**Who it is for**
- Small plants that test, paint and fill upright tanks. Today two people lift and lay down each tank by hand, with strained backs and dented tanks.
- They need a portable pneumatic lift-assist manipulator that one operator guides by hand.

**What it handles**
- Tanks 570 mm in diameter and 1,680 mm long, up to 60 kg, gripped at mid-height. The centre of gravity lies within 150 mm of the grip.
- It picks up a standing tank, turns it level and lays it on the plant's cradle: two saddles 500 mm high and 400 mm apart, open between.
- About 100 tanks a day.

**Targets**
- Reach: 2.5 m from the machine's centre to the tank's axis, at every height and all round.
- Raise a standing tank by 1.0 m.
- Hand force up or down: 50 N at most. Lifting speed: 0.35 m/s.
- Turn a tank through 90° in 6 s.
- Grip by friction: twice the tank's weight.
- The handle takes a 250 N push.

**Safety**
- Stands free on a level floor and doesn't tip with 75 kg at full reach.
- If the air fails, the tank stays gripped and at its height, and the arm resists a 100 N side push at the tank.
- Finger gaps to ISO 13854.

**Site**
- Indoors, on dry concrete. Shop air at 6 bar, 800 l/min, through a 1/2 inch coupling. No electricity at the station.
- Floor space 1.35 × 1.35 m; clear height 3.3 m.
- At most 1,200 kg, moved by a forklift with forks 50 mm thick.

**Supply**
- 40 machines a year.
- The maker is a handling-equipment firm with machining, welding, sheet work and assembly. Outside suppliers cover castings, forgings, mouldings, extrusions, coatings and catalogue components.

The designer's answer:

**What the tank asks of the arm**

The tank's axis stands 580 mm in front of the last vertical joint, so 60 kg puts 60 × 9.81 × 0.58 = 340 N·m on whatever carries it. A rope hoist can't hold that; the arm must be rigid. I estimate 52 kg for post and clamp, 26 kg for the swing arm and 21 kg for the elbow bracket. At full reach the moments are then about 1.65 kN·m at the elbow and 4.1 kN·m at the column.

The grip must work from 785 mm above the floor (a tank on the cradle) to 1,840 mm (a standing tank raised by 1 m).

**Design decisions**

1. **A parallelogram on a column.** A carriage on a mast would also keep the tank upright. Over a 400 mm carriage, though, 4.1 kN·m puts 10 kN on each roller pair, and at 0.5% rolling resistance that alone costs 100 N of hand force. Two links of 1,300 mm, 250 mm apart, turn on sealed roller bearings instead. They swing 30° up and down, which moves the grip from 696 to 1,996 mm.

2. **Three free vertical joints.** Slew, elbow and swivel are pushed by hand. With a 1,000 mm swing arm, reach is 2,925 mm with the links level and 20 + 1,126 + 25 + 1,000 + 580 = 2,751 mm at either end of the lift. Air passes up through a rotary union, so slew is endless. The elbow stops at ±135° and the swivel at ±115°, so plain hoses serve there.

3. **The cylinder pulls above the links.** Between the links its lever would be 250 mm at most, which needs 9.7 kN and a bore of about 180 mm. I put the tail pin 420 mm above the lower pivot and the rod pin on a mast fixed to the lower link.
   - The lever runs from 358 to 420 mm and falls off nearly as the load's own lever does. The force needed changes by about ±1.3%, or 25 N at the tank.
   - About 190 kg hangs on the links, tank included: 190 × 9.81 × 1.30 / 0.42 = 5.8 kN.
   - A 140 bore with a 32 rod has 14,590 mm² on the rod side and needs 4.0 bar. A 125 bore would need 5.1 bar, above the 5 bar at which a weak supply must stop the machine.

4. **Ballast, and a limit on lift.** Deck and ballast weigh 475 + 336 = 811 kg. I take the tipping line through the foot centres, 505 mm out, with 75 kg at full reach. Load, clamp, swing arm and bracket then tip with 75 × 2.42 + 52 × 2.00 + 26 × 1.34 + 21 × 0.84 = 338 kg·m, and links, mast and cylinder with about 11 more. About 994 kg of base, column and head hold 994 × 0.505 = 502 kg·m, an estimated 1.44 times as much. Two ballast plates would give only 1.28, so there are three. A relief valve on the cylinder opens at 4.6 bar (6.7 kN), so the lift stalls before it can tip the base. The feet are rigid, which puts the true tipping line outside their centres and adds to the factor.

5. **Structure sized by moment.**
   - Column, 203 × 6 tube: about 44 MPa at its hand hole.
   - Slew spindle, 80 mm: 82 MPa. Its bearings are about 200 mm apart and take some 20 kN each.
   - Elbow spindle, 60 mm with a 30 bore: 83 MPa. Its bearings take about 16 kN each, against static ratings above 100 kN.
   - Swing arm, 100 × 60 × 4 tube: about 51 MPa beside the elbow hub.
   - With the arm swung square, the elbow moment twists the links. Closed tubes keep the shear under 20 MPa, and two bearings 67 mm apart in each boss take up to about 15 kN each.

6. **Brakes that need no air.** Springs clamp a disc at each vertical joint with 4 kN, and air releases them. On the slew, 2 × 0.4 × 4,000 × 0.1335 = 430 N·m, or 147 N at the tank. The elbow and swivel brakes give 310 N·m.

7. **Turning through a worm.** An off-centre tank needs 60 × 9.81 × 0.15 = 88 N·m. A 5 N·m air motor through 60:1 at 40% efficiency gives 120 N·m and 20°/s. The self-locking worm holds without air, where a rotary cylinder would need a brake.

8. **Two grip cylinders, one lever.** Each 80 bore cylinder pulls its jaw with 2.8 kN at 6 bar, and I estimate that 1.8 kN reaches the pad after guide friction. At a friction of 0.5 the pads hold 2 × 0.5 × 1,800 = 1,800 N, three times the weight. A lever and two links keep the jaws in step. The rubber-faced pads swivel to find the tank.

9. **Air logic only.**
   - A blocking valve and a burst valve trap the lift air; check valves trap the grip air.
   - Two buttons 274 mm apart close the jaws.
   - The jaws open only when the lift pressure is under 3 bar, the lift is clear of its lower cushion and the lower jaw is free. A broken signal tube keeps them shut.

**Making 40 a year**

- Plates are laser-cut (deck and post cap plasma-cut) and tubes sawn, then most are welded. That suits this volume without casting patterns.
- Pin holes, bearing seats and flange faces are finished after welding, so each must be open to a tool from a free side.
- Spindles are turned, with ground journals.
- Cylinder caps, roll housing and centre block are milled from aluminium.
- Pads and column hatch are rolled; the valve box is folded.
- Bearings, seals, brakes, valves, grip cylinders, air motor, worm set and couplings are bought.

**Hoses**

- Supply: floor, shut-off valve, filter, column, rotary union, valve box behind the head.
- The lift hose arches over the head to the cylinder.
- One 20 mm loom follows the links and swing arm, with free loops at elbow and swivel.

**Assembly and service**

1. Fit feet, ballast, shut-off valve and filter; level the deck; bolt on the column.
2. Build the slew joint on the bench, lower it in, and screw on the head.
3. Pin the links, then the elbow with its swing arm, then the cylinder.
4. Hang the post with its roll unit; add handlebar and clamp.
5. Connect the hoses, set both balance pressures, then test with 75 kg and with the air cut.

The column hatch and the caps at elbow and swivel give access to the bearing nuts; the nipple holes there reach the locking screws. Keeper plates release the pins.

**Check against the brief**

- Payload 60 kg: met; 4.0 of 4.6 bar.
- Reach 2.5 m: met; 2.75 m at the worst height, all round.
- Raise by 1.0 m: met; 1,996 − 840 = 1,156 mm.
- Cradle: met; the lower jaw needs a gap 230 mm wide and 130 mm deep, and the saddles stand 400 mm apart and 500 mm high.
- Hand force 50 N: to be tested; geometry takes 25 N, and friction comes on top.
- Lifting speed 0.35 m/s: to be tested; 0.43 m/s is planned, using about 610 of the 800 l/min supplied.
- 90° in 6 s: 4.5 s at rated speed, to be tested.
- Grip twice the weight: to be tested on real tank paint; 2.5 times is expected at 5 bar.
- Handle 250 N: met; 250 × 537 / 906 = 148 MPa in S355 tube, which yields at 355 MPa.
- Tipping with 75 kg: to be tested; estimated factor 1.44 about the foot centres.
- Air failure: holding height and grip to be tested for leakage; side push 147 N if the linings reach 0.4.
- Finger gaps: 25 mm between slider and centre block and at the grip rods, but missed elsewhere. The lower link's end closes to 80 − 55 cos 30° − 60 sin 30° = 2 mm from the elbow bracket's front plate, and the timing links close to 6 mm from the lever's washer. At the bottom of the lift the cylinder's tail cap closes to 84 cos 29° − 74 sin 29° − 35 = 3 mm from the head's uprights; with the links level its nose cap is 420 − 250 − 632 sin 2.3° − 74 − 50 = 21 mm from the upper link. The lower link also comes down to 127 cos 30° − 81 sin 30° − 60 = 9 mm from the limit valve, and the elbow and swivel stops close fully on their buffers. Both forks and the cylinder need guards that keep fingers out over the whole lift, and the timing lever and its links need a fixed cover. The head's fork guard must take in the limit valve, and both stops need covers.
- Floor space 1.35 × 1.35 m: met; 1,120 × 1,178 mm. Height 3.3 m: met; 2.99 m at the upper link's end with the links up.
- Mass 1,200 kg: estimated at 1,158 kg without the guards and covers, to be weighed with them.
- Forks 50 mm thick: met; 86 mm under the ballast bolts, and 63 mm under the filter on the back edge.
- 100 tanks a day: life to be tested.

**Trade-offs I accept**

- Ball-jointed feet must never be fitted. The rigid spindles bend to an estimated 355 MPa in their threads at the tipping limit; the parts list names no steel grade for them yet, and it must be one that yields above that. A wrong spare foot is easily fitted, so the base carries a third ballast plate of 112 kg, which holds the factor at 1.44 even with the tipping line through the foot centres.
- A standing tank must be gripped at least 735 mm above the floor, or the jaws stay locked at the bottom of the lift.

I haven't yet put the fork and cylinder guards, the timing cover or the stop covers into the model below. The fork guards have to follow the links through 60° and let the hoses by. The cylinder guard has to clear the mast, the upper link and the valves on the nose cap. The timing cover has to close from below too, where the lever swings 40 mm past the beam on either side, and still let the jaw plates slide under it. Together they may weigh 1,200 − 1,158 = 42 kg at most, and the tipping sum must be done again with them. I won't release the machine until it has them all.

design.py (build123d, millimetres) builds the pieces and their assembly, and ends with product, the parts list, where each made piece names the folder of its shop programs. Its other words: bodies: what moves as one, the first standing still; joins: how the copies of a body hold; joints: a tree, each at 0 in the pose drawn; stops: copies that meet at the end of a range; loops: pins that close a linkage; couples: gears, screws, belts and cables; followers: pushed along until they touch; cables: drawn only; order: each copy with the way it comes from, and how far; show: about six seconds of the product at work; carries: the load of its use; yearly: how many are made in a year; spec: the ratings, loads, sizes and flows of such a product; drives: what moves each axis; tools: tool points with their payload; unit: two parts of one bought reducer or screw. Part 1 of 5:

FILE: design.py
"""Air-balanced lift-assist arm on a portable base, with a roll-over clamp for upright tanks."""
from math import acos, asin, atan2, cos, degrees, hypot, pi, radians, sin, tan

from build123d import *


# ---------------------------------------------------------------- pose, ranges and ratings
SLEW, LIFT, ELBOW, SWIVEL, SPLAY = -66.5, -15, -95, 98, 30
ELBOW_END, SWIVEL_END, ROLL_END, PAD_END = 135, 115, 90, -5  # the roll runs one way, from upright; the swivel ends before the rolled clamp reaches its brake
TANK_D = 570
CRADLE_H = 500  # a rolled tank is laid on two saddles of this height, 400 apart and open between: the lower jaw needs a gap 230 wide and 130 deep
PAYLOAD, AIR_MPA, RELIEF_MPA, BRAKE_FORCE = 60, 0.6, 0.46, 4000  # the relief valve keeps the lift from tipping the base

# ---------------------------------------------------------------- threads and fits
PITCH = {4: 0.7, 5: 0.8, 6: 1, 8: 1.25, 10: 1.5, 12: 1.75, 16: 2, 20: 2.5, 24: 3}
CLEAR = {4: 4.5, 5: 5.5, 6: 6.6, 8: 9, 10: 11, 12: 13.5, 16: 17.5, 20: 22}
G12, G12_PITCH, G38, G38_PITCH, G18, G18_PITCH = 20.955, 1.814, 16.662, 1.337, 9.728, 0.907  # ISO 228 G1/2, G3/8 and G1/8
NIPPLE_D, NIPPLE_PITCH = 10, 1  # DIN 71412
CENTRE_DEEP = 5  # 60 degree centre holes
SLIP, PILOT, PRESS = 0.04, 0.1, 0.09  # all three are taken on the shaft
FLOAT = 0.3  # end play that takes up the tolerances of a stack
K6, N7 = 0.02, 0.03  # interference of bearing rings, dowels and keys on their journals and in their seats

# ---------------------------------------------------------------- base and column
DECK_W, DECK_T, DECK_TOP = 1100, 50, 200
BALLAST_W, BALLAST_T, BALLAST_PLATES, BALLAST_BOLTS, HOSE_WAY = 950, 16, 3, 600, 80  # three plates hold the load even with the tipping line through the foot centres
FEET, BOSS_H, FOOT_D, FOOT_H = 1010, 45, 110, 135
SHUT_OFF_X, FILTER_X = 320, 200  # on the back edge of the deck
FOOT_PLATE_W, FOOT_PLATE_T, FOOT_BOLTS = 420, 25, 175
COLUMN_D, COLUMN_TOP = 203, 1720
GUSSET_W, GUSSET_H, GUSSET_T = 115, 390, 10
FLANGE_D, FLANGE_T = 280, 20
COLUMN_WALL, FLANGE_PCD, REGISTER = 6, 240, 150
HAND_HOLE_D, HAND_HOLE_Z, HATCH_H, HATCH_T, HATCH_HALF, HATCH_SCREWS = 120, 1515, 170, 2, 44, 144  # behind the column, for the rotary union and the slew nut
COLUMN_L = COLUMN_TOP - FLANGE_T - DECK_TOP - FOOT_PLATE_T

# ---------------------------------------------------------------- bearings: bore, outside, width, cup width
B32016, B32012, B32010 = (80, 125, 29, 22), (60, 95, 23, 17.5), (50, 80, 20, 15.5)
B2206, B6007, B6205, B7203 = (30, 62, 25), (35, 62, 14), (25, 52, 15), (17, 40, 12)
SLEW_SEAL, ELBOW_SEAL, SWIVEL_SEAL = (95, 125, 12), (70, 95, 10), (60, 80, 8)  # DIN 3760
SLEW_NUT, ELBOW_NUT, SWIVEL_NUT, ROLL_NUT = (80, 105, 18, 2), (60, 80, 14, 2), (50, 70, 14, 1.5), (25, 38, 9, 1.5)  # thread, outside, height, pitch
BUSH = (30, 34, 40)  # ISO 3547

# ---------------------------------------------------------------- brakes and end stops
DISC_T, SLEW_DISC_D, ARM_DISC_D = 6, 290, 220
CALIPER_W, CALIPER_IN, CALIPER_OUT, CALIPER_UP, CALIPER_DOWN = 70, 25, 45, 42, 18  # from the rim and the middle of the disc
CALIPER_SCREWS, BRAKE_GAP, CAN_D, CAN_L = [(28, -22), (28, 22)], 0.8, 68, 35
PEG_D, BUFFER_D, BUFFER_H = 16, 40, 20

# ---------------------------------------------------------------- slew joint: heights from the top of the column
HOUSING_D, HOUSING_TOP = 165, 95
SLEW_UPPER, SLEW_LOWER, HOUSING_END, SLEW_DISC_PCD = 52, -119, -150, 145  # the first two are the bearing shoulders
SLEW_NIPPLE_Z, SHIELD_T = 36, 1.5
SPINDLE_END, SPINDLE_FLANGE_D, SPINDLE_FLANGE_T, SPINDLE_SPIGOT, AIR_WAY = -172, 136, 20, 60, 19.1
HEAD_Z = HOUSING_TOP + DISC_T / 2 + CALIPER_UP
SPINDLE_PCD, SPINDLE_SCREW_ANGLES = 112, (-45, -18, 18, 45)  # between the uprights, front and back
SLEW_CALIPER_ANGLE = -45

# ---------------------------------------------------------------- head and parallelogram
HEAD_PLATE_W, HEAD_PLATE_T, HEAD_TOP, HEAD_BACK, HEAD_FRONT = 170, 20, 2490, -62, 55
BACK_W, BACK_T, BACK_GAP = 126, 8, 60
FORK_GAP, FORK_T = 110, 15
FORK_W = FORK_GAP + 2 * FORK_T
PIVOT_X, PIVOT_Z, LINK_L, LINK_GAP = 20, 2015, 1300, 250
LINK_W, LOWER_H, UPPER_H = 80, 120, 100
LINK_PLUG_D, LINK_PLUGS = 20, [(210 + 170 * k, 0) for k in range(3)]  # in the near side of the upper link
TUBE_WALL, UPPER_WALL, LINK_TAIL = 4, 3, 55
LINK_BOSS_D, LINK_BOSS_L, BEARING_SINK, CLIP_T = 76, 100, 4, 2
PIN_D, PIN_L, PIN_FLAT = 30, 152, 10
KEEPER_L, KEEPER_W, KEEPER_T, KEEPER_SCREWS = 60, 24, 6, 36
KEEPER_AT = PIN_FLAT + FLOAT + KEEPER_W / 2
UPRIGHT_Z = COLUMN_TOP + HEAD_Z + HEAD_PLATE_T
TAIL_PIN_Z, MAST_X, LEVER = 420, 905, 383  # the tail pin above the lower pivot; the rod pin along and square to the lower link. They keep the balance within 25 N
MAST_LEAN, MAST_W, MAST_FOOT, MAST_HEAD, PACKER_L, PACKER_H, BRIDGE_L, BRIDGE_W = 8, 70, -418, 67, 100, 90, 154, 84
HEAD_PINS = [0, LINK_GAP, TAIL_PIN_Z]  # above the lower pivot
LIMIT_T, LIMIT_ROLLER_Y, LIMIT_TRAVEL, LIMIT_SCREWS = 16, 34, 8, [(-14, 0), (14, 0)]  # the limit valve, on the front edge of the head plate

# ---------------------------------------------------------------- lift cylinder: lengths from the tail pin
BORE, BARREL_D, ROD_D, STROKE, SHUT = 140, 148, 32, 420, 695  # SHUT: from pin to pin with the rod drawn in
CAP_W, TAIL_CAP_T, NOSE_CAP_T, SPIGOT_L, TIE_PITCH, PORT_R = 148, 28, 36, 8, 116, 52
EYE_L, EYE_R, EYE_W, STUD_L, STUD_COLLAR, ROD_THREAD, ROD_PITCH, ROD_TIP = 54, 30, BUSH[2], 30, 16, 20, 1.5, 24
PISTON_L, PISTON_RECESS, CUSHION_D, CUSHION_T, STUD_TIP, TIE_THREAD = 36, 10, 70, 6, 32, 26
ROD_FLATS, ROD_FLAT_L, ROD_RELIEF, TOMMY_D = 27, 8, 3.5, 8
PISTON_GROOVE, BAND_GROOVE, ORING_GROOVE = (124, 21, 31), (137, 4, 16), (135, 2, 6)  # diameter, from, to
SENSE_X, SENSE_Y, SENSE_D = 40, 41, 6  # the drilling from the rod side to the set-down valve
ROD_BUSH, ROD_SEAL, ROD_WIPER = (ROD_D, 36, 30), (ROD_D, 42, 8), (ROD_D, 42, 6)
BARREL_L = STROKE + PISTON_L + 2 * (CUSHION_T + SPIGOT_L)
TIE_L = TAIL_CAP_T + BARREL_L + 19
TAIL_Z = EYE_L + STUD_L
BARREL_Z = TAIL_Z + TAIL_CAP_T
NOSE_Z = BARREL_Z + BARREL_L
ROD_L = SHUT - EYE_L - BARREL_Z - SPIGOT_L - CUSHION_T - PISTON_L

# ---------------------------------------------------------------- elbow: heights from the lower pin of the bracket
BRACKET_BACK, BRACKET_FRONT, BRACKET_TOP, BRACKET_BOTTOM, ELBOW_X, ARM_DROP = -40, 80, 295, -126, 25, 229
BLOCK_BACK, BLOCK_T, BLOCK_LIP, BLOCK_PROUD = -28, 24, 122, 4  # the block stands below the sides, to be faced after welding
BRACKET_T, BRACKET_FRONT_W, BRACKET_FRONT_T, ELBOW_PCD, LUG_T = 10, 120, 4, 112, 12
ELBOW_FLANGE_D, ELBOW_FLANGE_T, ELBOW_FLANGE_PCD, ELBOW_SPIGOT, SHOULDER_R = 106, 18, 86, 50, 1
ELBOW_PEG_R, ELBOW_PEG_L, DOG_T, DOG_R, DOG_SCREW_R, DOG_PIN_R = 75, 45, 25, (56, 82), 73, 70
DOG_HALF = 180 - ELBOW_END - degrees(asin(BUFFER_D / 2 / ELBOW_PEG_R))

# ---------------------------------------------------------------- swing arm: heights from the middle of its tube
ARM_L, ARM_W, ARM_H, ARM_GUSSET_L = 1000, 60, 100, 160
ELBOW_HUB_D, ELBOW_HUB_TOP, ELBOW_HUB_END = 130, 69, -81
SWIVEL_HUB_D, SWIVEL_HUB_TOP, SWIVEL_HUB_END = 105, 70, -75
ELBOW_UPPER, ELBOW_LOWER, SWIVEL_UPPER, SWIVEL_LOWER = 34, -26, 18, -45  # bearing shoulders
CUP_SEAT_L, CUP_RELIEF = 19, 0.5  # on the side of the nut, the cup slides in freely as far as its seat
SWIVEL_CAP_PCD, HUB_CAP_T, SPINDLE_BORE, SWIVEL_BORE_TOP, ELBOW_BORE_END = 92.5, 4, 30, 20, -30
ELBOW_NIPPLE_Z = ELBOW_LOWER - B32012[2] - ELBOW_NUT[2] / 2  # with the nipple out, a key reaches the locking screws of the nut
SWIVEL_NIPPLE_Z = SWIVEL_UPPER + B32010[2] + SWIVEL_NUT[2] / 2
ELBOW_SPINDLE_END = ELBOW_LOWER - B32012[2] - ELBOW_NUT[2] - 3
SWIVEL_SPINDLE_END = SWIVEL_UPPER + B32010[2] + SWIVEL_NUT[2] + 3
SWIVEL_DISC_Z = -ARM_H / 2 - LUG_T - CALIPER_UP
SWIVEL_PEG_R, SWIVEL_PEG_L, STOP_LUG_T, STOP_LUG_R = 94, 50, 15, (76, 104)
STOP_LUG_ANGLE = SWIVEL_END + degrees(asin((BUFFER_D + STOP_LUG_T) / 2 / SWIVEL_PEG_R))
TOOL_FLANGE_D, TOOL_FLANGE_T, TOOL_PCD, TOOL_REGISTER = 144, 12, 124, 63  # the screws stand outside the hub, where a key reaches them from above
LINK_CLIPS, ARM_CLIPS, ARM_TEE, HOSE_DROP = [330, 580, 830], [230, 450], 675, -35
BRACKET_TEE, CLIP_SCREW = (30, -62), -25

# ---------------------------------------------------------------- post and roll unit: x towards the tank, z from the roll axis
TOOL_DROP, POST_W, POST_CORNER, POST_CAP_D = 440, 100, 12, 148
POST_WALL, POST_CAP_T, POST_FOOT_T = 10, 24, 15
GEARBOX_L, GEARBOX_H, GEARBOX_SIDE, GEAR_ROOM_D, GEAR_ROOM_X = 100, 148, 106, 128, -16
MODULE, WHEEL_TEETH, WORM_D, WHEEL_W, WHEEL_BORE, WHEEL_HUB_X, WORM_L = 2, 60, 30, 24, 30, 50, 44
WORM_Y = (MODULE * WHEEL_TEETH + WORM_D) / 2
WORM_SHOULDER, WORM_STUB_D, SHAFT_FLAT, SHIM_T = 35, 10, 4, 0.5  # the shims are picked to leave the worm's bearings 0.05 of end play
WORM_SPACER_Z = WORM_SHOULDER + B7203[2]
COUPLING_D, COUPLING_HUB_L, COUPLING_GAP, COUPLING_TENON, COUPLING_Z = 26, 10, 7, (8, 2.5), WORM_SPACER_Z + 1
COVER_T, COVER_PCD, COVER_NOSE_D, COVER_NOSE_X, FRONT_BEARING_X, REAR_BEARING_X = 10, 138, 110, 123, 99, -35
ROLL_FLANGE_D, ROLL_FLANGE_X, ROLL_SPIGOT, ROLL_STOP_R, ROLL_STOP_D, ROLL_STOP_L = 120, 125, 40, 44, 12, 40
ROLL_SLOT_W, ROLL_SLOT_DEEP, ROLL_SLOT_OVER = 14, 24, 3  # the slot runs some degrees past each stop
END_VALVE_X, END_VALVE_D, END_VALVE_PITCH, END_VALVE_REACH, END_VALVE_SEAT_D, END_VALVE_PUSH, END_VALVE_TRAVEL = 107, 10, 1, 14, 16, 3, 3.5
KEY_W, KEY_H, KEY_L, KEY_DEEP = 8, 7, 56, 4  # DIN 6885
KEY_X = (WHEEL_HUB_X - WHEEL_W / 2) / 2
GEARBOX_SCREWS = [(x, y) for x in (-38, 38) for y in (-63, 94)]
GEARBOX_DOWELS = [(-18, -63), (20, 97)]
MOTOR_D, MOTOR_L, MOTOR_PILOT, MOTOR_SCREWS, WORM_CAP_SCREWS = 32, 165, 28, 52, 56
MOTOR_SEAT_Y, MOTOR_SEAT_T = 58.5, 14  # the motor's seat on the post foot is milled after welding, clear of the fillet
POST_Z, MOTOR_Z = GEARBOX_H / 2 + POST_FOOT_T, GEARBOX_H / 2 + MOTOR_SEAT_T
POST_L = TOOL_DROP + SWIVEL_DISC_Z - DISC_T / 2 - POST_CAP_T - POST_Z
HANDLE_Z, HANDLE_D, HANDLE_WALL, HANDLE_R, HANDLE_BEND, HANDLE_RUNS = 138, 25, 2.5, 50, 75, (275, 40, 205)
HANDLE_PLATE_W, HANDLE_PLATE_T, HANDLE_SCREWS, BUTTON_BOX_AT, BUTTON_BOX_SCREWS = 76, 8, 54, 228, 40
GRIP_BUTTON_AT, GRIP_BUTTON_SCREWS = 450, 20
MANIFOLD_Z, INDICATOR_Z, INDICATOR_D = 205, 225, 16
REGULATOR_Z, REGULATOR_SCREWS, POST_VALVE_SEAT = {"empty": 195, "loaded": 229, "grip": 263}, [(-24, 0), (24, 0)], 20

# ---------------------------------------------------------------- clamp, open
BEAM_X, BEAM_T, BEAM_H, CENTRE_W, RIB_W, RIB_L = 165, 50, 120, 100, 26, 95  # as it rolls, its back passes the swivel's disc, stop and brake by a finger gap or more
GUIDE_D, GUIDE_BORE, GUIDE_L, GUIDE_PITCH, GUIDE_SET_SCREWS = 30, 18, 700, 48, 80
CENTRE_SCREWS = [(y, z) for y in (-22, 22) for z in (-47, 47)]
CENTRE_SCREW_SINK = 9
BACK_RESTS, TANK_VALVE_X, TANK_VALVE_SCREWS = [(0, -48), (0, 48)], 249, [(-12, 0), (12, 0)]  # on the rib
JAW_VALVE_AT, JAW_VALVE_TIP = (495, 374), 42  # its plunger stands 4 beyond the back of the jaw that is lowest when rolled
SLIDER_Y, SLIDER_L, JAW_TRAVEL, JAW_T = 150, 200, 75, 12
SLIDER_SCREWS, SLIDER_PINS = [215, 255, 295, 335], [(BEAM_X + 14, y) for y in (198, 340)]
GRIP_BORE, GRIP_ROD, GRIP_W, GRIP_L, GRIP_X, GRIP_SCREWS = 80, 20, 96, 129, 240, 72  # ISO 21287
DRIVE_BAR_W, DRIVE_BAR_T, FINGER_GAP = 30, 20, 25  # ISO 13854
COUPLER_D, COUPLER_L, COUPLER_PLAY = 34, 48, 1.5  # a floating coupler joins each rod to its jaw
GRIP_TIP = GRIP_L + FINGER_GAP + JAW_TRAVEL
DRIVE_BAR_Y = RIB_W / 2 + GRIP_TIP + COUPLER_L + DRIVE_BAR_T / 2
JAW_POST_D, JAW_POSTS, PAD_PIN = 20, [(325, 376), (450, 380)], (580, 375)
JAW_OUTLINE = [(140, 165), (195, 165), (195, 276), (261, 276), (261, 305), (360, 356), (604, 351), (604, 399), (330, 412), (140, 372)]
JAW_CORNERS = [15, 15, 15, 15, 20, 80, 15, 15, 80, 40]
PAD_W, PAD_H, PAD_T, RUBBER_T, PAD_OFFSET = 190, 230, 5, 10, 28
PAD_RIB_T, PAD_RIB_Z, PAD_RIB_HALF, PAD_STOP_R = 8, 50, 70, 32
PAD_R = TANK_D / 2 + RUBBER_T + PAD_T
LEVER_R, LEVER_W, LEVER_END_W, LEVER_T, LEVER_PIVOT_D, LEVER_PIVOT_BORE, LEVER_WASHER = 55, 40, 20, 10, 25, 10.5, (10.5, 30, 2.5)
LEVER_SEAT_T, LEVER_PLAY = 2, 0.6  # lever and links are plate as rolled: their end play takes up its thickness
TIMING_L, TIMING_W, TIMING_EYE_D, TIMING_T, TIMING_PIN_Y, TIMING_WASHER_D, TIMING_WASHER_T, TIMING_PLAY = 148, 20, 28, 8, 182, 30, 1.5, 0.75
LINK_PIVOT_D, LINK_PIVOT_BORE, LINK_PIVOT_HEAD_D, LINK_PIVOT_HEAD_T, LINK_SCREW = 16, 8.4, 24, 4, (8, 25)

# ---------------------------------------------------------------- valve box behind the head
BOX_W, BOX_H, BOX_D, BOX_T, BOX_R, BOX_Y, BOX_Z, LID_LIP, VALVE_PLATE_T = 170, 300, 120, 2, 2, 55, 2170, 25, 6
BOX_SCREWS = [(x, y) for x in (12, 60) for y in (-130, 130)]
LID_SCREWS, LID_SCREW_Z = (-50, 50), 106
VALVE_Z, VALVE_SEAT = BOX_T + VALVE_PLATE_T, 25
VALVES = {"distributor": (-52, 95), "check": (37, 95), "booster": (37, -70), "stop": (-54, -80)}
VALVE_SCREWS = [(-9, -9), (9, 9)]
PORT_Z = 22
BOX_FLOOR_HOLES = [(-14, VALVE_Z + PORT_Z, 22), (-54, VALVE_Z + PORT_Z, 30), (-54, VALVE_Z + 58, 14), (-10, VALVE_Z + 72, 18)]  # x, depth, diameter: feed, loom, brake line, limit valve
BOX_SIDE_HOLES = [(VALVES["booster"][1], VALVE_Z + PORT_Z, 26), (-114, VALVE_Z + 58, 14), (30, VALVE_Z + 58, 14)]  # y, depth, diameter: lift hose, stop line, set-down signal
VALVE_WINDOW = (120, 80, 22)  # width, height and y of the opening in the valve plate

# ---------------------------------------------------------------- helpers
UP, DOWN, MID = (Align.CENTER, Align.CENTER, Align.MIN), (Align.CENTER, Align.CENTER, Align.MAX), Align.CENTER
FLIP, NEAR, FAR, AHEAD = Rot(180, 0, 0), Rot(90, 0, 0), Rot(-90, 0, 0), Plane.YZ.location  # z to -z, -y, +y, +x
BEHIND = Plane((0, 0, 0), x_dir=(0, -1, 0), z_dir=(-1, 0, 0)).location


def polar(radius, angle):
    return radius * cos(radians(angle)), radius * sin(radians(angle))


def circle_of(diameter, count, start=0):
    return [polar(diameter / 2, start + 360 * k / count) for k in range(count)]


def square_of(pitch):
    return [(x * pitch / 2, y * pitch / 2) for x in (-1, 1) for y in (-1, 1)]


def at(points, z=0, frame=Location()):
    """Places on a face of the frame."""
    return [frame * Pos(x, y, z) for x, y in points]


def drill(places, diameter, depth):
    with Locations(*places):
        Cylinder(diameter / 2, depth, align=DOWN, mode=Mode.SUBTRACT)


def tap(places, diameter, depth, pitch=None, run_out=3):
    """A blind thread, drilled some pitches deeper."""
    pitch = pitch or PITCH[diameter]
    drill(places, diameter, depth)
    drill(places, round((diameter - pitch) * 20) / 20, depth + run_out * pitch)


def lead_in(places, diameter, size=0.5):
    with Locations(*places):
        Cone(diameter / 2 - size, diameter / 2 + size, 2 * size, align=DOWN, mode=Mode.SUBTRACT)


def centre_hole(z):
    with Locations((0, 0, z)):
        Cone(CENTRE_DEEP * tan(radians(30)), 0, CENTRE_DEEP, align=UP, mode=Mode.SUBTRACT)


def groove(bottom, top, start, end):
    """A square groove about z, between two diameters."""
    with BuildSketch(Plane.XZ) as section:
        with Locations(((bottom + top) / 4, (start + end) / 2)):
            Rectangle(abs(top - bottom) / 2, abs(end - start))
    revolve(section.sketch, Axis.Z, mode=Mode.SUBTRACT)


def turned(start, outside, inside=(), edge=1.0):
    """Half section of a turned piece. Steps are (diameter, up to z), from start; outside corners are chamfered."""
    def flank(steps):
        heights = [start, *(z for _, z in steps)]
        return [(d / 2, z) for k, (d, _) in enumerate(steps) for z in heights[k:k + 2]]
    corners = flank(outside) + flank(inside or [(0, outside[-1][1])])[::-1]
    points = []
    for a, b, c in zip(corners[-1:] + corners, corners, corners[1:] + corners[:1]):
        before, here, after = Vector(a), Vector(b), Vector(c)
        if b[0] and (here - before).cross(after - here).Z > 0 and min((here - before).length, (after - here).length) > 1.2 * edge:
            points += [here + (before - here).normalized() * edge, here + (after - here).normalized() * edge]
        else:
            points.append(here)
    with BuildSketch(Plane.XZ) as section:
        Polygon(*points, align=None)
    return section.sketch


def keeper_screws(x, y, angle):
    """The two screws of the keeper that lies beside a pin, in that direction."""
    return [tuple((Pos(x, y) * Rot(0, 0, angle) * Pos(KEEPER_AT, side * KEEPER_SCREWS / 2)).position)[:2] for side in (-1, 1)]


def pin_holes(pins, keeper_angle=None, thickness=FORK_T):
    """Reamed holes through a fork plate; the far plate takes the keepers."""
    drill(at(pins, thickness), PIN_D, thickness)
    lead_in(at(pins, thickness), PIN_D)
    if keeper_angle is not None:
        drill(at([p for pin in pins for p in keeper_screws(*pin, keeper_angle)], thickness), 8, thickness)


def box_section(width, height, plane, wall=TUBE_WALL, corner=2 * TUBE_WALL):
    with BuildSketch(plane) as section:
        RectangleRounded(width, height, corner)
        RectangleRounded(width - 2 * wall, height - 2 * wall, corner - wall, mode=Mode.SUBTRACT)
    return section.sketch


def rolled_shell(centre, outside, thickness, half_angle, height):
    """Part of a cylinder about a point on the y axis, open towards -y."""
    with BuildPart() as shell:
        with BuildSketch():
            with Locations((0, centre)):
                Circle(outside)
                Circle(outside - thickness, mode=Mode.SUBTRACT)
                Polygon((0, 0), polar(2 * outside, 90 - half_angle), polar(2 * outside, 90 + half_angle), align=None, mode=Mode.INTERSECT)
        extrude(amount=height / 2, both=True)
    return shell.part


def flat_plate(length, width, thickness, corner=3):
    with BuildPart() as plate:
        with BuildSketch():
            RectangleRounded(length, width, corner)
        extrude(amount=thickness)
    return plate.part


def round_plate(diameter, thickness, bore=0, holes=(), hole=0):
    with BuildPart() as plate:
        with BuildSketch():
            Circle(diameter / 2)
            if bore:
                Circle(bore / 2, mode=Mode.SUBTRACT)
            if holes:
                with Locations(*holes):
                    Circle(hole / 2, mode=Mode.SUBTRACT)
        extrude(amount=thickness)
    return plate.part


def sleeve(bore, outside, length, edge=0.3):
    with BuildPart() as ring:
        revolve(turned(0, [(outside, length)], [(bore, length)], edge), Axis.Z)
    return ring.part


# ================================================================ base and column
COLUMN_BOLTS = [(x * FOOT_BOLTS, y * FOOT_BOLTS) for x in (-1, 0, 1) for y in (-1, 0, 1) if x or y]
FLANGE_SCREWS = circle_of(FLANGE_PCD, 8, 22.5)
DECK_VALVES = [Pos(x, DECK_W / 2, DECK_T / 2) * FAR for x in (SHUT_OFF_X, FILTER_X)]


def make_deck():
    with BuildPart() as deck:
        with BuildSketch():
            RectangleRounded(DECK_W, DECK_W, 20)
            Circle(HOSE_WAY / 2, mode=Mode.SUBTRACT)
        extrude(amount=DECK_T)
        tap(at(COLUMN_BOLTS, DECK_T), 20, 32)
        tap(at(square_of(BALLAST_BOLTS), 0, FLIP), 20, 32)
        tap([place for valve in DECK_VALVES for place in at(VALVE_SCREWS, 0, valve)], 5, 8)
    return deck.part


def make_ballast_plate():
    with BuildPart() as plate:
        with BuildSketch():
            RectangleRounded(BALLAST_W, BALLAST_W, 60)
            Circle(HOSE_WAY / 2, mode=Mode.SUBTRACT)
            with Locations(*square_of(BALLAST_BOLTS)):
                Circle(CLEAR[20] / 2, mode=Mode.SUBTRACT)
        extrude(amount=BALLAST_T)
    return plate.part


def make_foot_boss():
    with BuildPart() as boss:
        with BuildSketch(Plane.XZ):
            Polygon((12, 0), (28, 0), (42, BOSS_H - 20), (42, BOSS_H), (12, BOSS_H), align=None)
        revolve(axis=Axis.Z)
    return boss.part


def make_foot_plate():
    with BuildPart() as plate:
        with BuildSketch():
            RectangleRounded(FOOT_PLATE_W, FOOT_PLATE_W, 10)
            Circle(REGISTER / 2, mode=Mode.SUBTRACT)
            with Locations(*COLUMN_BOLTS):
                Circle(CLEAR[20] / 2, mode=Mode.SUBTRACT)
        extrude(amount=FOOT_PLATE_T)
    return plate.part


HATCH_FIXINGS = [(0, side * HATCH_SCREWS / 2) for side in (-1, 1)]


def make_column():
    back = Pos(0, COLUMN_D / 2, HAND_HOLE_Z - DECK_TOP - FOOT_PLATE_T) * FAR
    with BuildPart() as column:
        add(round_plate(COLUMN_D, COLUMN_L, COLUMN_D - 2 * COLUMN_WALL))
        drill([back], HAND_HOLE_D, COLUMN_D / 2)
        drill(at(HATCH_FIXINGS, 0, back), 5, 2 * COLUMN_WALL)
    return column.part


def make_column_hatch():
    with BuildPart() as hatch:
        add(rolled_shell(0, COLUMN_D / 2 + HATCH_T, HATCH_T, HATCH_HALF, HATCH_H))
        drill(at(HATCH_FIXINGS, COLUMN_D / 2 + HATCH_T, FAR), CLEAR[5], 2 * HATCH_T)
    return hatch.part


def make_gusset():
    with BuildPart() as gusset:
        with BuildSketch():
            Polygon((12, 0), (GUSSET_W, 0), (GUSSET_W, 15), (15, GUSSET_H), (0, GUSSET_H), (0, 12), align=None)
        extrude(amount=GUSSET_T)
    return gusset.part


def make_column_flange():
    with BuildPart() as flange:
        revolve(turned(0, [(FLANGE_D, FLANGE_T)], [(REGISTER, FLANGE_T)]), Axis.Z)
        drill(at(FLANGE_SCREWS, FLANGE_T), CLEAR[16], FLANGE_T)
    return flange.part


# ================================================================ slew joint
SPINDLE_SCREWS = [spot for angle in SPINDLE_SCREW_ANGLES for spot in circle_of(SPINDLE_PCD, 2, angle)]
SLEW_DISC_SCREWS = circle_of(SLEW_DISC_PCD, 6, 30)
SLEW_NIPPLE = Pos(0, HOUSING_D / 2, SLEW_NIPPLE_Z) * FAR


def make_slew_housing():
    seat = B32016[1] - N7
    with BuildPart() as housing:
        revolve(turned(HOUSING_END, [(REGISTER - PILOT, FLANGE_T), (HOUSING_D, HOUSING_TOP)], [(seat, SLEW_LOWER), (seat - 12, SLEW_UPPER), (seat, HOUSING_TOP)]), Axis.Z)
        tap(at(SLEW_DISC_SCREWS, HOUSING_TOP), 8, 14)
        tap([SLEW_NIPPLE], NIPPLE_D, 8, NIPPLE_PITCH, run_out=20)
    return housing.part


def make_slew_flange():
    with BuildPart() as flange:
        revolve(turned(0, [(FLANGE_D, FLANGE_T)], [(REGISTER, FLANGE_T)]), Axis.Z)
        drill(at(FLANGE_SCREWS, FLANGE_T), 16, FLANGE_T)
    return flange.part


def make_slew_spindle():
    """The load turns with it, so both cones slide on. Its bore is the air passage from the rotary union to the head"""
    journal, cone_end, top = B32016[0], SLEW_LOWER - B32016[2], HEAD_Z + 10
    with BuildPart() as spindle:
        revolve(turned(SPINDLE_END, [(journal, cone_end + 1), (journal - SLIP / 2, SLEW_UPPER + B32016[2]), (SLEW_SEAL[0], HEAD_Z - SPINDLE_FLANGE_T), (SPINDLE_FLANGE_D, HEAD_Z), (SPINDLE_SPIGOT - SLIP, top)], edge=1.5), Axis.Z)
        groove(journal - 3, journal + 1, cone_end - 1, cone_end + 3)
        drill([Pos(0, 0, top)], AIR_WAY, top - SPINDLE_END)
        drill([Pos(0, 0, top), Pos(0, 0, SPINDLE_END) * FLIP], G12, 18)
        drill(at(SPINDLE_SCREWS, HEAD_Z), 12, SPINDLE_FLANGE_T)
    return spindle.part


def make_grease_shield():
    """Closes the housing under the lower cone"""
    return round_plate(B32016[1] - 1.5, SHIELD_T, B32016[0] + 0.3)


def make_slew_disc():
    return round_plate(SLEW_DISC_D, DISC_T, 112, SLEW_DISC_SCREWS, CLEAR[8])


# ================================================================ head
LIMIT_SEAT = Pos(HEAD_PLATE_W / 2, 0, HEAD_PLATE_T / 2) * AHEAD


def make_head_plate():
    ear = Rot(0, 0, SLEW_CALIPER_ANGLE) * Pos(SLEW_DISC_D / 2, 0)
    reach = SLEW_DISC_D / 2 + CALIPER_OUT
    with BuildPart() as plate:
        with BuildSketch():
            RectangleRounded(HEAD_PLATE_W, HEAD_PLATE_W, 12)
            with Locations(Rot(0, 0, SLEW_CALIPER_ANGLE) * Pos(reach / 2, 0)):
                RectangleRounded(reach, CALIPER_W, 8)
        extrude(amount=HEAD_PLATE_T)
        drill([Pos(0, 0, HEAD_PLATE_T)], SPINDLE_SPIGOT, HEAD_PLATE_T)
        lead_in([FLIP], SPINDLE_SPIGOT)
        drill(at(SPINDLE_SCREWS, HEAD_PLATE_T), CLEAR[12], HEAD_PLATE_T)
        drill(at(CALIPER_SCREWS, HEAD_PLATE_T, ear), 8, HEAD_PLATE_T)
        tap(at(LIMIT_SCREWS, 0, LIMIT_SEAT), 4, 11)
    return plate.part


def upright(keeper_angle):
    top = HEAD_TOP - UPRIGHT_Z
    pins = [(PIVOT_X, PIVOT_Z - UPRIGHT_Z + z) for z in HEAD_PINS]
    with BuildPart() as plate:
        with BuildSketch() as side:
            Polygon((HEAD_BACK, 0), (HEAD_FRONT, 0), (HEAD_FRONT, top), (HEAD_BACK, top), align=None)
            fillet(side.vertices().filter_by(lambda v: v.X > 0 and v.Y > 0), 35)
        extrude(amount=FORK_T)
        pin_holes(pins, keeper_angle)
    return plate.part


def make_near_upright():
    return upright(None)


def make_far_upright():
    return upright(180)


BACK_H = HEAD_TOP - UPRIGHT_Z - BACK_GAP
BACK_Z = HEAD_TOP - BACK_H / 2


def make_back_plate():
    with BuildPart() as plate:
        add(flat_plate(BACK_W, BACK_H, BACK_T))
        drill(at([(x - BOX_Y, y + BOX_Z - BACK_Z) for x, y in BOX_SCREWS], BACK_T), 6, BACK_T)
    return plate.part


def make_pivot_pin():
    """The keeper lies in the slot, as in DIN 15058."""
    with BuildPart() as pin:
        revolve(turned(0, [(PIN_D - SLIP / 2, PIN_L)]), Axis.Z)
        centre_hole(0)
        with Locations((PIN_FLAT, 0, FORK_W - FLOAT)):
            Box(PIN_D, PIN_D, KEEPER_T + 2 * FLOAT, align=(Align.MIN, MID, Align.MIN), mode=Mode.SUBTRACT)
    return pin.part


def make_keeper():
    with BuildPart() as keeper:
        add(flat_plate(KEEPER_W, KEEPER_L, KEEPER_T))
        drill(at([(0, -KEEPER_SCREWS / 2), (0, KEEPER_SCREWS / 2)], KEEPER_T), CLEAR[8], KEEPER_T)
    return keeper.part


SPACER_T = (FORK_GAP - LINK_BOSS_L) / 2 - FLOAT
EYE_SPACER_L = (FORK_GAP - EYE_W - 1) / 2


def make_pivot_spacer():
    """A thrust ring that sits in the end of the boss. Its cone leads the link into the fork, and its nose is faced to suit the welded gap"""
    spigot, bore = (B2206[1] - N7 + PRESS) / 2, (PIN_D + 1) / 2
    with BuildPart() as ring:
        with BuildSketch(Plane.XZ):
            Polygon((27, -BEARING_SINK), (spigot - 0.5, -BEARING_SINK), (spigot, 0.5 - BEARING_SINK), (spigot, 0), (35, 0), (35, 2), (22, SPACER_T),
                    (bore + 1, SPACER_T), (bore, SPACER_T - 1), (bore, 1 - BEARING_SINK), (27, 1 - BEARING_SINK), align=None)
        revolve(axis=Axis.Z)
    return ring.part


def make_eye_spacer():
    """Welded into its fork, and reamed with it."""
    return sleeve(PIN_D, 42, EYE_SPACER_L, 1)


# ================================================================ links and mast
def link(height, wall, clips=(), plugs=()):
    with BuildPart() as tube:
        extrude(box_section(LINK_W, height, Plane.YZ.offset(-LINK_TAIL), wall, 2 * wall), amount=LINK_L + 2 * LINK_TAIL)
        drill(at([(0, 0), (LINK_L, 0)], LINK_W / 2, NEAR), LINK_BOSS_D, LINK_W)
        if clips:
            drill(at([(x, CLIP_SCREW) for x in clips], LINK_W / 2, FAR), 4, wall)
        if plugs:
            drill(at(plugs, LINK_W / 2, NEAR), LINK_PLUG_D, wall)
    return tube.part


def make_lower_link():
    return link(LOWER_H, TUBE_WALL, LINK_CLIPS)


def make_upper_link():
    return link(UPPER_H, UPPER_WALL, plugs=LINK_PLUGS)


CIRCLIP_Z = LINK_BOSS_L / 2 - BEARING_SINK - B2206[2] - CLIP_T


def make_link_boss():
    with BuildPart() as boss:
        revolve(turned(-LINK_BOSS_L / 2, [(LINK_BOSS_D - 0.3, LINK_BOSS_L / 2)], [(B2206[1] - N7, LINK_BOSS_L / 2)]), Axis.Z)
        for side in (-1, 1):
            groove(B2206[1] - 1, 65, side * CIRCLIP_Z, side * (CIRCLIP_Z + CLIP_T + 0.15))  # DIN 472
    return boss.part


def make_mast_packer():
    return flat_plate(PACKER_L, PACKER_H, (FORK_GAP - LINK_W) / 2, 8)


def mast_bar(keeper_angle):
    with BuildPart() as bar:
        with BuildSketch():
            with Locations((0, (MAST_HEAD + MAST_FOOT) / 2)):
                RectangleRounded(MAST_W, MAST_HEAD - MAST_FOOT, 3)
        extrude(amount=FORK_T)
        pin_holes([(0, 0)], keeper_angle)
    return bar.part


def make_near_mast_bar():
    return mast_bar(None)


def make_far_mast_bar():
    return mast_bar(-90)


def make_mast_bridge():
    return flat_plate(BRIDGE_W, BRIDGE_L, FORK_T, 5)


# ================================================================ lift cylinder
def cylinder_cap(thickness, port_angles=(0,)):
    """The barrel bears on z = 0, and the spigot stands below it."""
    with BuildPart() as cap:
        with BuildSketch():
            RectangleRounded(CAP_W, CAP_W, 10)
        extrude(amount=thickness)
        revolve(turned(-SPIGOT_L, [(BORE - PILOT, 1)], edge=0.5), Axis.Z)
        groove(ORING_GROOVE[0], BORE, -ORING_GROOVE[2], -ORING_GROOVE[1])
        sides = [Rot(0, 0, angle) for angle in port_angles]
        mouths = [side * Pos(0, CAP_W / 2, thickness / 2) * FAR for side in sides]
        drill(mouths, G38, 14)
        drill(mouths, 15.25, CAP_W / 2 - PORT_R + 8)
        drill([side * Pos(0, PORT_R, -SPIGOT_L) * FLIP for side in sides], 12, SPIGOT_L + thickness / 2)
    return cap.part


def make_tail_cap():
    with BuildPart() as cap:
        add(cylinder_cap(TAIL_CAP_T))
        drill([Pos(0, 0, TAIL_CAP_T)], ROD_THREAD, TAIL_CAP_T + SPIGOT_L)
        drill(at(square_of(TIE_PITCH), TAIL_CAP_T), CLEAR[10], TAIL_CAP_T)
        drill(at(square_of(TIE_PITCH), TAIL_CAP_T), 25, 12)
    return cap.part


SENSE_PORT = Pos(SENSE_X, CAP_W / 2, NOSE_CAP_T / 2) * FAR


def make_nose_cap():
    with BuildPart() as cap:
        add(cylinder_cap(NOSE_CAP_T, (0, -90)))  # the second port, on the far side, takes the relief valve
        drill([Pos(0, 0, NOSE_CAP_T)], ROD_BUSH[1], NOSE_CAP_T + SPIGOT_L)
        drill([Pos(0, 0, NOSE_CAP_T)], ROD_WIPER[1], ROD_WIPER[2])
        drill([Pos(0, 0, -SPIGOT_L) * FLIP], ROD_SEAL[1], ROD_SEAL[2])
        lead_in([Pos(0, 0, NOSE_CAP_T), Pos(0, 0, -SPIGOT_L) * FLIP], ROD_SEAL[1])
        tap(at(square_of(TIE_PITCH), 0, FLIP), 10, 23)
        drill([SENSE_PORT], G18, 9)
        drill([SENSE_PORT], 8.75, CAP_W / 2 - SENSE_Y + 5)
        drill([Pos(SENSE_X, SENSE_Y, -SPIGOT_L) * FLIP], SENSE_D, SPIGOT_L + NOSE_CAP_T / 2)
    return cap.part


def make_barrel():
    return sleeve(BORE, BARREL_D, BARREL_L, 1)


def make_tie_rod():
    with BuildPart() as rod:
        revolve(turned(0, [(10, TIE_L)]), Axis.Z)
    return rod.part


def make_piston():
    """It screws against the shoulder of the rod, over an O-ring, and a thin nut locks it."""
    with BuildPart() as piston:
        revolve(turned(0, [(BORE - 1, PISTON_L)], [(44, PISTON_RECESS), (ROD_THREAD, PISTON_L - 5), (ROD_THREAD + 1, PISTON_L)], 0.5), Axis.Z)
        for bottom, start, end in (PISTON_GROOVE, BAND_GROOVE):
            groove(bottom, BORE, start, end)
    return piston.part


def make_cushion():
    """The end stop of the lift. The slit lets the air reach the inside."""
    with BuildPart() as ring:
        with BuildSketch():
            Circle(CUSHION_D / 2)
            Circle(44 / 2, mode=Mode.SUBTRACT)
            Rectangle(CUSHION_D, 6, align=(Align.MIN, MID), mode=Mode.SUBTRACT)
        extrude(amount=CUSHION_T)
    return ring.part


def make_piston_rod():
    with BuildPart() as rod:
        revolve(turned(-PISTON_L, [(ROD_THREAD, 0), (ROD_D, ROD_L), (ROD_THREAD, ROD_L + ROD_TIP)]), Axis.Z)
        groove(ROD_THREAD - 2.3, ROD_THREAD, ROD_L, ROD_L + 3)
        groove(ROD_THREAD - 3, ROD_THREAD, -ROD_RELIEF, 0)
        with Locations(*(Rot(0, 0, turn) * Pos(0, ROD_FLATS / 2, ROD_L) for turn in (0, 180))):
            Box(ROD_D, ROD_D, ROD_FLAT_L, align=(MID, Align.MIN, Align.MAX), mode=Mode.SUBTRACT)
    return rod.part


def make_tail_stud():
    """It screws home in the cap. The eye is turned square to the cap, and a thin nut locks it."""
    collar = STUD_L - STUD_COLLAR
    with BuildPart() as stud:
        revolve(turned(-ROD_TIP, [(ROD_THREAD, collar), (36, STUD_L), (ROD_THREAD, STUD_L + STUD_TIP)]), Axis.Z)
        groove(ROD_THREAD - 2.3, ROD_THREAD, collar - 3, collar)
        groove(ROD_THREAD - 2.3, ROD_THREAD, STUD_L, STUD_L + 3)
        drill([Pos(0, 18, STUD_L - STUD_COLLAR / 2) * FAR], TOMMY_D, 36)
    return stud.part


def make_cylinder_eye():
    with BuildPart() as eye:
        with BuildSketch():
            Circle(EYE_R)
            Rectangle(EYE_L, 2 * EYE_R, align=(Align.MIN, MID))
        extrude(amount=EYE_W / 2, both=True)
        drill([Pos(0, 0, EYE_W / 2)], BUSH[1], EYE_W)
        lead_in([Pos(0, 0, EYE_W / 2)], BUSH[1])
        tap([Pos(EYE_L, 0, 0) * AHEAD], ROD_THREAD, ROD_TIP + 3, ROD_PITCH)
    return eye.part


# ================================================================ elbow
def bracket_side(keeper_angle):
    bottom = BRACKET_BOTTOM + BLOCK_PROUD
    with BuildPart() as plate:
        with BuildSketch() as side:
            Polygon((BRACKET_BACK, bottom), (BRACKET_FRONT, bottom), (BRACKET_FRONT, BRACKET_TOP), (BRACKET_BACK, BRACKET_TOP), align=None)
            fillet(side.vertices().group_by(Axis.X)[0].sort_by(Axis.Y)[-1], 35)
        extrude(amount=BRACKET_T)
        pin_holes([(0, 0), (0, LINK_GAP)], keeper_angle, BRACKET_T)
    return plate.part


TEE_SCREWS = [(-16, 20), (16, 20)]
BRACKET_W, BLOCK_TOP = FORK_GAP + 2 * BRACKET_T, BRACKET_BOTTOM + BLOCK_T
ELBOW_SCREWS, ELBOW_FLANGE_Z = circle_of(ELBOW_FLANGE_PCD, 8, 22.5), ARM_DROP + BRACKET_BOTTOM


def make_near_bracket_side():
    return bracket_side(None)


def make_far_bracket_side():
    with BuildPart() as plate:
        add(bracket_side(0))
        drill(at([(BRACKET_TEE[0] + x, BRACKET_TEE[1] + y) for x, y in TEE_SCREWS], BRACKET_T), 4, BRACKET_T)
    return plate.part


def make_bracket_front():
    return flat_plate(BRACKET_FRONT_W, BRACKET_TOP - BLOCK_TOP, BRACKET_FRONT_T)


def make_elbow_block():
    """Its lip stands out under the front plate and carries the stop peg."""
    with BuildPart() as block:
        with BuildSketch() as outline:
            with Locations((BLOCK_BACK - ELBOW_X, 0)):
                Rectangle(BLOCK_LIP - BLOCK_BACK, FORK_GAP, align=(Align.MIN, MID))
            fillet(outline.vertices().group_by(Axis.X)[-1], 35)
        extrude(amount=BLOCK_T)
        drill([Pos(0, 0, BLOCK_T)], ELBOW_SPIGOT, BLOCK_T)
        lead_in([FLIP], ELBOW_SPIGOT)
        drill(at(ELBOW_SCREWS, BLOCK_T), CLEAR[10], BLOCK_T)
        drill([Pos(ELBOW_PEG_R, 0, BLOCK_T)], PEG_D - N7, BLOCK_T)
    return block.part


def make_elbow_spindle():
    """Its flange is screwed under the block. Only the cone at the shoulder is tight. Heights as in the swing arm"""
    journal, shoulder, cone_end = B32012[0], ELBOW_UPPER + B32012[2], ELBOW_LOWER - B32012[2]
    with BuildPart() as spindle:
        revolve(turned(ELBOW_SPINDLE_END, [(journal, cone_end + 1), (journal - SLIP / 2, ELBOW_UPPER), (journal + K6, shoulder), (ELBOW_SEAL[0], ELBOW_FLANGE_Z - ELBOW_FLANGE_T),
                                           (ELBOW_FLANGE_D, ELBOW_FLANGE_Z), (ELBOW_SPIGOT - SLIP, ELBOW_FLANGE_Z + 10)]), Axis.Z)
        fillet(spindle.edges().filter_by_position(Axis.Z, shoulder, shoulder).filter_by(GeomType.CIRCLE).sort_by(SortBy.RADIUS)[0], SHOULDER_R)
        groove(journal - 3, journal + 1, cone_end - 1, cone_end + 3)
        drill([Pos(0, 0, ELBOW_FLANGE_Z + 10)], SPINDLE_BORE, ELBOW_FLANGE_Z + 10 - ELBOW_BORE_END)
        tap([Pos(0, 0, ELBOW_SPINDLE_END) * FLIP], 10, 20)
        drill(at(ELBOW_SCREWS, ELBOW_FLANGE_Z), 10, ELBOW_FLANGE_T)
    return spindle.part


ELBOW_LUG_L = ARM_DISC_D / 2 + CALIPER_OUT - BRACKET_W / 2

def caliper_mount(length, hole):
    """Its origin lies over the rim of the disc."""
    with BuildPart() as mount:
        with Locations((CALIPER_OUT - length / 2, 0, 0)):
            add(flat_plate(length, CALIPER_W, LUG_T))
        drill(at(CALIPER_SCREWS, LUG_T), hole, LUG_T)
    return mount.part


def make_elbow_caliper_lug():
    return caliper_mount(ELBOW_LUG_L, CLEAR[10])


def make_swivel_caliper_pad():
    return caliper_mount(CALIPER_IN + CALIPER_OUT, 8)


ELBOW_DISC_SCREWS = circle_of(ELBOW_PCD, 8, 202.5)[1:7]  # the dog stands in the place of the other two
DOG_SCREWS = [polar(DOG_SCREW_R, side * 19) for side in (-1, 1)]
DOG_PINS = [polar(DOG_PIN_R, side * 6) for side in (-1, 1)]


def make_elbow_disc():
    with BuildPart() as disc:
        add(round_plate(ARM_DISC_D, DISC_T, 84, ELBOW_DISC_SCREWS, CLEAR[8]))
        drill(at(DOG_PINS, DISC_T, Rot(0, 0, 180)), 8, DISC_T)
        drill(at(DOG_SCREWS, DISC_T, Rot(0, 0, 180)), CLEAR[8], DISC_T)
    return disc.part


def make_stop_dog():
    with BuildPart() as dog:
        with BuildSketch():
            Circle(DOG_R[1])
            Circle(DOG_R[0], mode=Mode.SUBTRACT)
            Polygon((0, 0), polar(2 * DOG_R[1], -DOG_HALF), polar(2 * DOG_R[1], DOG_HALF), align=None, mode=Mode.INTERSECT)
        extrude(amount=DOG_T)
        tap(at(DOG_SCREWS, 0, FLIP), 8, 16)
        drill(at(DOG_PINS, DOG_T), 8, DOG_T)
    return dog.part


# ================================================================ swing arm
ELBOW_CAP_SCREWS, SWIVEL_CAP_SCREWS = circle_of(ELBOW_PCD, 4, 45), circle_of(SWIVEL_CAP_PCD, 4, 45)
ELBOW_NIPPLE, SWIVEL_NIPPLE = Pos(0, -ELBOW_HUB_D / 2, ELBOW_NIPPLE_Z) * NEAR, Pos(0, -SWIVEL_HUB_D / 2, SWIVEL_NIPPLE_Z) * NEAR


def make_swing_tube():
    with BuildPart() as tube:
        extrude(box_section(ARM_W, ARM_H, Plane.YZ), amount=ARM_L)
        drill([Pos(0, 0, ARM_H / 2)], ELBOW_HUB_D, ARM_H)
        drill([Pos(ARM_L, 0, ARM_H / 2)], SWIVEL_HUB_D, ARM_H)
        fixings = [(x, CLIP_SCREW - HOSE_DROP) for x in ARM_CLIPS] + [(ARM_TEE + x, -HOSE_DROP - y) for x, y in TEE_SCREWS]
        drill(at(fixings, ARM_W / 2, FAR), 4, TUBE_WALL)
    return tube.part


def make_elbow_hub():
    seat = B32012[1] - N7
    with BuildPart() as hub:
        revolve(turned(ELBOW_HUB_END, [(ELBOW_HUB_D, ELBOW_HUB_TOP)], [(B32012[1] + CUP_RELIEF, ELBOW_LOWER - CUP_SEAT_L), (seat, ELBOW_LOWER), (seat - 10, ELBOW_UPPER), (seat, ELBOW_HUB_TOP)]), Axis.Z)
        tap(at(ELBOW_DISC_SCREWS, ELBOW_HUB_TOP), 8, 15)
        tap(at(ELBOW_CAP_SCREWS, -ELBOW_HUB_END, FLIP), 5, 11)
        drill([ELBOW_NIPPLE], NIPPLE_D, ELBOW_HUB_D / 2)
    return hub.part


def make_swivel_hub():
    seat = B32010[1] - N7
    with BuildPart() as hub:
        revolve(turned(SWIVEL_HUB_END, [(SWIVEL_HUB_D, SWIVEL_HUB_TOP)], [(seat, SWIVEL_LOWER), (seat - 9, SWIVEL_UPPER), (seat, SWIVEL_UPPER + CUP_SEAT_L), (B32010[1] + CUP_RELIEF, SWIVEL_HUB_TOP)]), Axis.Z)
        tap(at(SWIVEL_CAP_SCREWS, SWIVEL_HUB_TOP), 5, 11)
        drill([SWIVEL_NIPPLE], NIPPLE_D, SWIVEL_HUB_D / 2)
    return hub.part


def make_elbow_cap():
    return round_plate(ELBOW_HUB_D, HUB_CAP_T, 0, ELBOW_CAP_SCREWS, CLEAR[5])


def make_swivel_cap():
    return round_plate(SWIVEL_HUB_D + 2, HUB_CAP_T, 0, SWIVEL_CAP_SCREWS, CLEAR[5])


def make_catch_plate():
    """Keeps the load if a spindle nut runs off"""
    return round_plate(70, HUB_CAP_T, CLEAR[10])


def make_arm_gusset():
    depth = -ARM_H / 2 - ELBOW_HUB_END - 3
    with BuildPart() as gusset:
        with BuildSketch():
            Polygon((8, 0), (0, -8), (0, -depth), (30, -depth), (ARM_GUSSET_L, -10), (ARM_GUSSET_L, 0), align=None)
        extrude(amount=GUSSET_T)
    return gusset.part


def make_stop_lug():
    """It stands on the swivel hub and reaches down past the tool flange to the buffer. Radii and heights as in the swing arm"""
    root, top, bottom = SWIVEL_HUB_D / 2, -ARM_H / 2 - 2, SWIVEL_DISC_Z + DISC_T / 2 + 3
    with BuildPart() as lug:
        with BuildSketch():
            Polygon((root, top), (root, SWIVEL_HUB_END), (STOP_LUG_R[0], SWIVEL_HUB_END), (STOP_LUG_R[0], bottom), (STOP_LUG_R[1], bottom), (STOP_LUG_R[1], SWIVEL_HUB_END), (STOP_LUG_R[0], top), align=None)
        extrude(amount=STOP_LUG_T)
    return lug.part


TOOL_FLANGE_Z = SWIVEL_DISC_Z + DISC_T / 2
TOOL_SCREWS = circle_of(TOOL_PCD, 6, 30)


def make_swivel_spindle():
    """The load turns with it, so both cones slide on. Heights as in the swing arm"""
    journal, cone_end, bottom = B32010[0], SWIVEL_UPPER + B32010[2], TOOL_FLANGE_Z - DISC_T - 8
    with BuildPart() as spindle:
        revolve(turned(bottom, [(TOOL_REGISTER - SLIP, TOOL_FLANGE_Z), (TOOL_FLANGE_D, TOOL_FLANGE_Z + TOOL_FLANGE_T), (SWIVEL_SEAL[0], SWIVEL_LOWER - B32010[2]), (journal - SLIP / 2, cone_end), (journal, SWIVEL_SPINDLE_END)]), Axis.Z)
        groove(journal - 2.3, journal + 1, cone_end - 2, cone_end + 1)
        drill([Pos(0, 0, bottom) * FLIP], SPINDLE_BORE, SWIVEL_BORE_TOP - bottom)
        tap([Pos(0, 0, SWIVEL_SPINDLE_END)], 10, 20)
        drill(at(TOOL_SCREWS, TOOL_FLANGE_Z + TOOL_FLANGE_T), CLEAR[10], TOOL_FLANGE_T)
    return spindle.part


def make_swivel_disc():
    with BuildPart() as disc:
        add(round_plate(ARM_DISC_D, DISC_T, TOOL_REGISTER + 1, TOOL_SCREWS, CLEAR[10]))
        drill([Pos(SWIVEL_PEG_R, 0, DISC_T)], PEG_D + 1, DISC_T)
    return disc.part


# ================================================================ post and handlebar
def make_post_cap():
    """Two notches pass a straight driver down to the screws of the roll housing"""
    with BuildPart() as cap:
        with BuildSketch():
            Circle(POST_CAP_D / 2)
            with Locations((SWIVEL_PEG_R / 2, 0)):
                SlotCenterToCenter(SWIVEL_PEG_R, BUFFER_D)
            with Locations(*((x, y) for x, y in GEARBOX_SCREWS if y < 0)):
                Circle(9, mode=Mode.SUBTRACT)
        extrude(amount=POST_CAP_T)
        drill([Pos(0, 0, POST_CAP_T)], TOOL_REGISTER, POST_CAP_T)
        lead_in([Pos(0, 0, POST_CAP_T)], TOOL_REGISTER)
        drill([Pos(SWIVEL_PEG_R, 0, POST_CAP_T)], PEG_D - N7, POST_CAP_T)
        tap(at(TOOL_SCREWS, POST_CAP_T), 10, 19.5, run_out=2)
    return cap.part


POST_REAR, POST_LEFT, POST_FRONT = BEHIND * Pos(0, 0, POST_W / 2), NEAR * Pos(0, 0, POST_W / 2), AHEAD * Pos(0, 0, POST_W / 2)
MANIFOLD_SCREWS = [(x, y) for x in (-28, 28) for y in (-40, 40)]
INDICATOR_LINE_Z, INDICATOR_LINE_HOLE = MANIFOLD_Z + 78, 12


def make_post():
    """Heights from the roll axis."""
    with BuildPart() as post:
        extrude(box_section(POST_W, POST_W, Plane.XY.offset(POST_Z), POST_WALL, POST_CORNER), amount=POST_L)
        drill(at(square_of(HANDLE_SCREWS), 0, POST_LEFT * Pos(0, HANDLE_Z)), 6, POST_WALL)
        drill([place for z in REGULATOR_Z.values() for place in at(REGULATOR_SCREWS, 0, POST_LEFT * Pos(0, z))], 5, POST_WALL)
        drill(at(MANIFOLD_SCREWS, 0, POST_REAR * Pos(0, MANIFOLD_Z)), 5, POST_WALL)
        drill([POST_FRONT * Pos(0, INDICATOR_Z)], INDICATOR_D, POST_WALL)
        drill([POST_REAR * Pos(0, INDICATOR_LINE_Z)], INDICATOR_LINE_HOLE, POST_WALL)
    return post.part


def make_post_foot():
    """It also holds down the upper worm bearing and carries the motor."""
    with BuildPart() as foot:
        with Locations((0, (GEARBOX_SIDE - GEARBOX_H / 2) / 2, 0)):
            add(flat_plate(POST_W + 14, GEARBOX_SIDE + GEARBOX_H / 2, POST_FOOT_T, 6))
        with Locations((0, MOTOR_SEAT_Y, MOTOR_SEAT_T)):
            Box(2 * POST_W, GEARBOX_SIDE, POST_FOOT_T, align=(MID, Align.MIN, Align.MIN), mode=Mode.SUBTRACT)
        drill([Pos(0, 0, POST_FOOT_T)], 70, POST_FOOT_T)
        drill(at(GEARBOX_SCREWS, POST_FOOT_T), CLEAR[8], POST_FOOT_T)
        drill(at(GEARBOX_DOWELS, POST_FOOT_T), 8, POST_FOOT_T)
        drill([Pos(0, WORM_Y, POST_FOOT_T)], MOTOR_PILOT, POST_FOOT_T)
        drill(at(circle_of(MOTOR_SCREWS, 2), POST_FOOT_T, Pos(0, WORM_Y)), 5, POST_FOOT_T)
    return foot.part


def make_handle_plate():
    with BuildPart() as plate:
        add(flat_plate(HANDLE_PLATE_W, HANDLE_PLATE_W, HANDLE_PLATE_T, 8))
        drill(at(square_of(HANDLE_SCREWS), HANDLE_PLATE_T), CLEAR[6], HANDLE_PLATE_T)
    return plate.part


HANDLE_TANGENT = HANDLE_R * tan(radians(HANDLE_BEND / 2))
HANDLE_CRANK = polar(HANDLE_RUNS[1] + 2 * HANDLE_TANGENT, -HANDLE_BEND)
HANDLE_END = HANDLE_RUNS[0] + HANDLE_RUNS[2] + 2 * HANDLE_TANGENT + HANDLE_CRANK[0]
BUTTON_BOX_HOLES = [(BUTTON_BOX_AT + side * BUTTON_BOX_SCREWS / 2, 0) for side in (-1, 1)]
GRIP_BUTTON_HOLES = [(GRIP_BUTTON_AT + side * GRIP_BUTTON_SCREWS / 2, 0) for side in (-1, 1)]


def make_handlebar():
    knee = HANDLE_RUNS[0] + HANDLE_TANGENT
    with BuildPart() as bar:
        with BuildLine():
            FilletPolyline((0, 0), (knee, 0), (knee + HANDLE_CRANK[0], HANDLE_CRANK[1]), (HANDLE_END, HANDLE_CRANK[1]), radius=HANDLE_R)
        with BuildSketch(Plane.YZ):
            Circle(HANDLE_D / 2)
            Circle(HANDLE_D / 2 - HANDLE_WALL, mode=Mode.SUBTRACT)
        sweep()
        drill(at(BUTTON_BOX_HOLES, HANDLE_D / 2, FAR) + at(GRIP_BUTTON_HOLES, HANDLE_CRANK[1] + HANDLE_D / 2, FAR), CLEAR[5], HANDLE_D)
    return bar.part
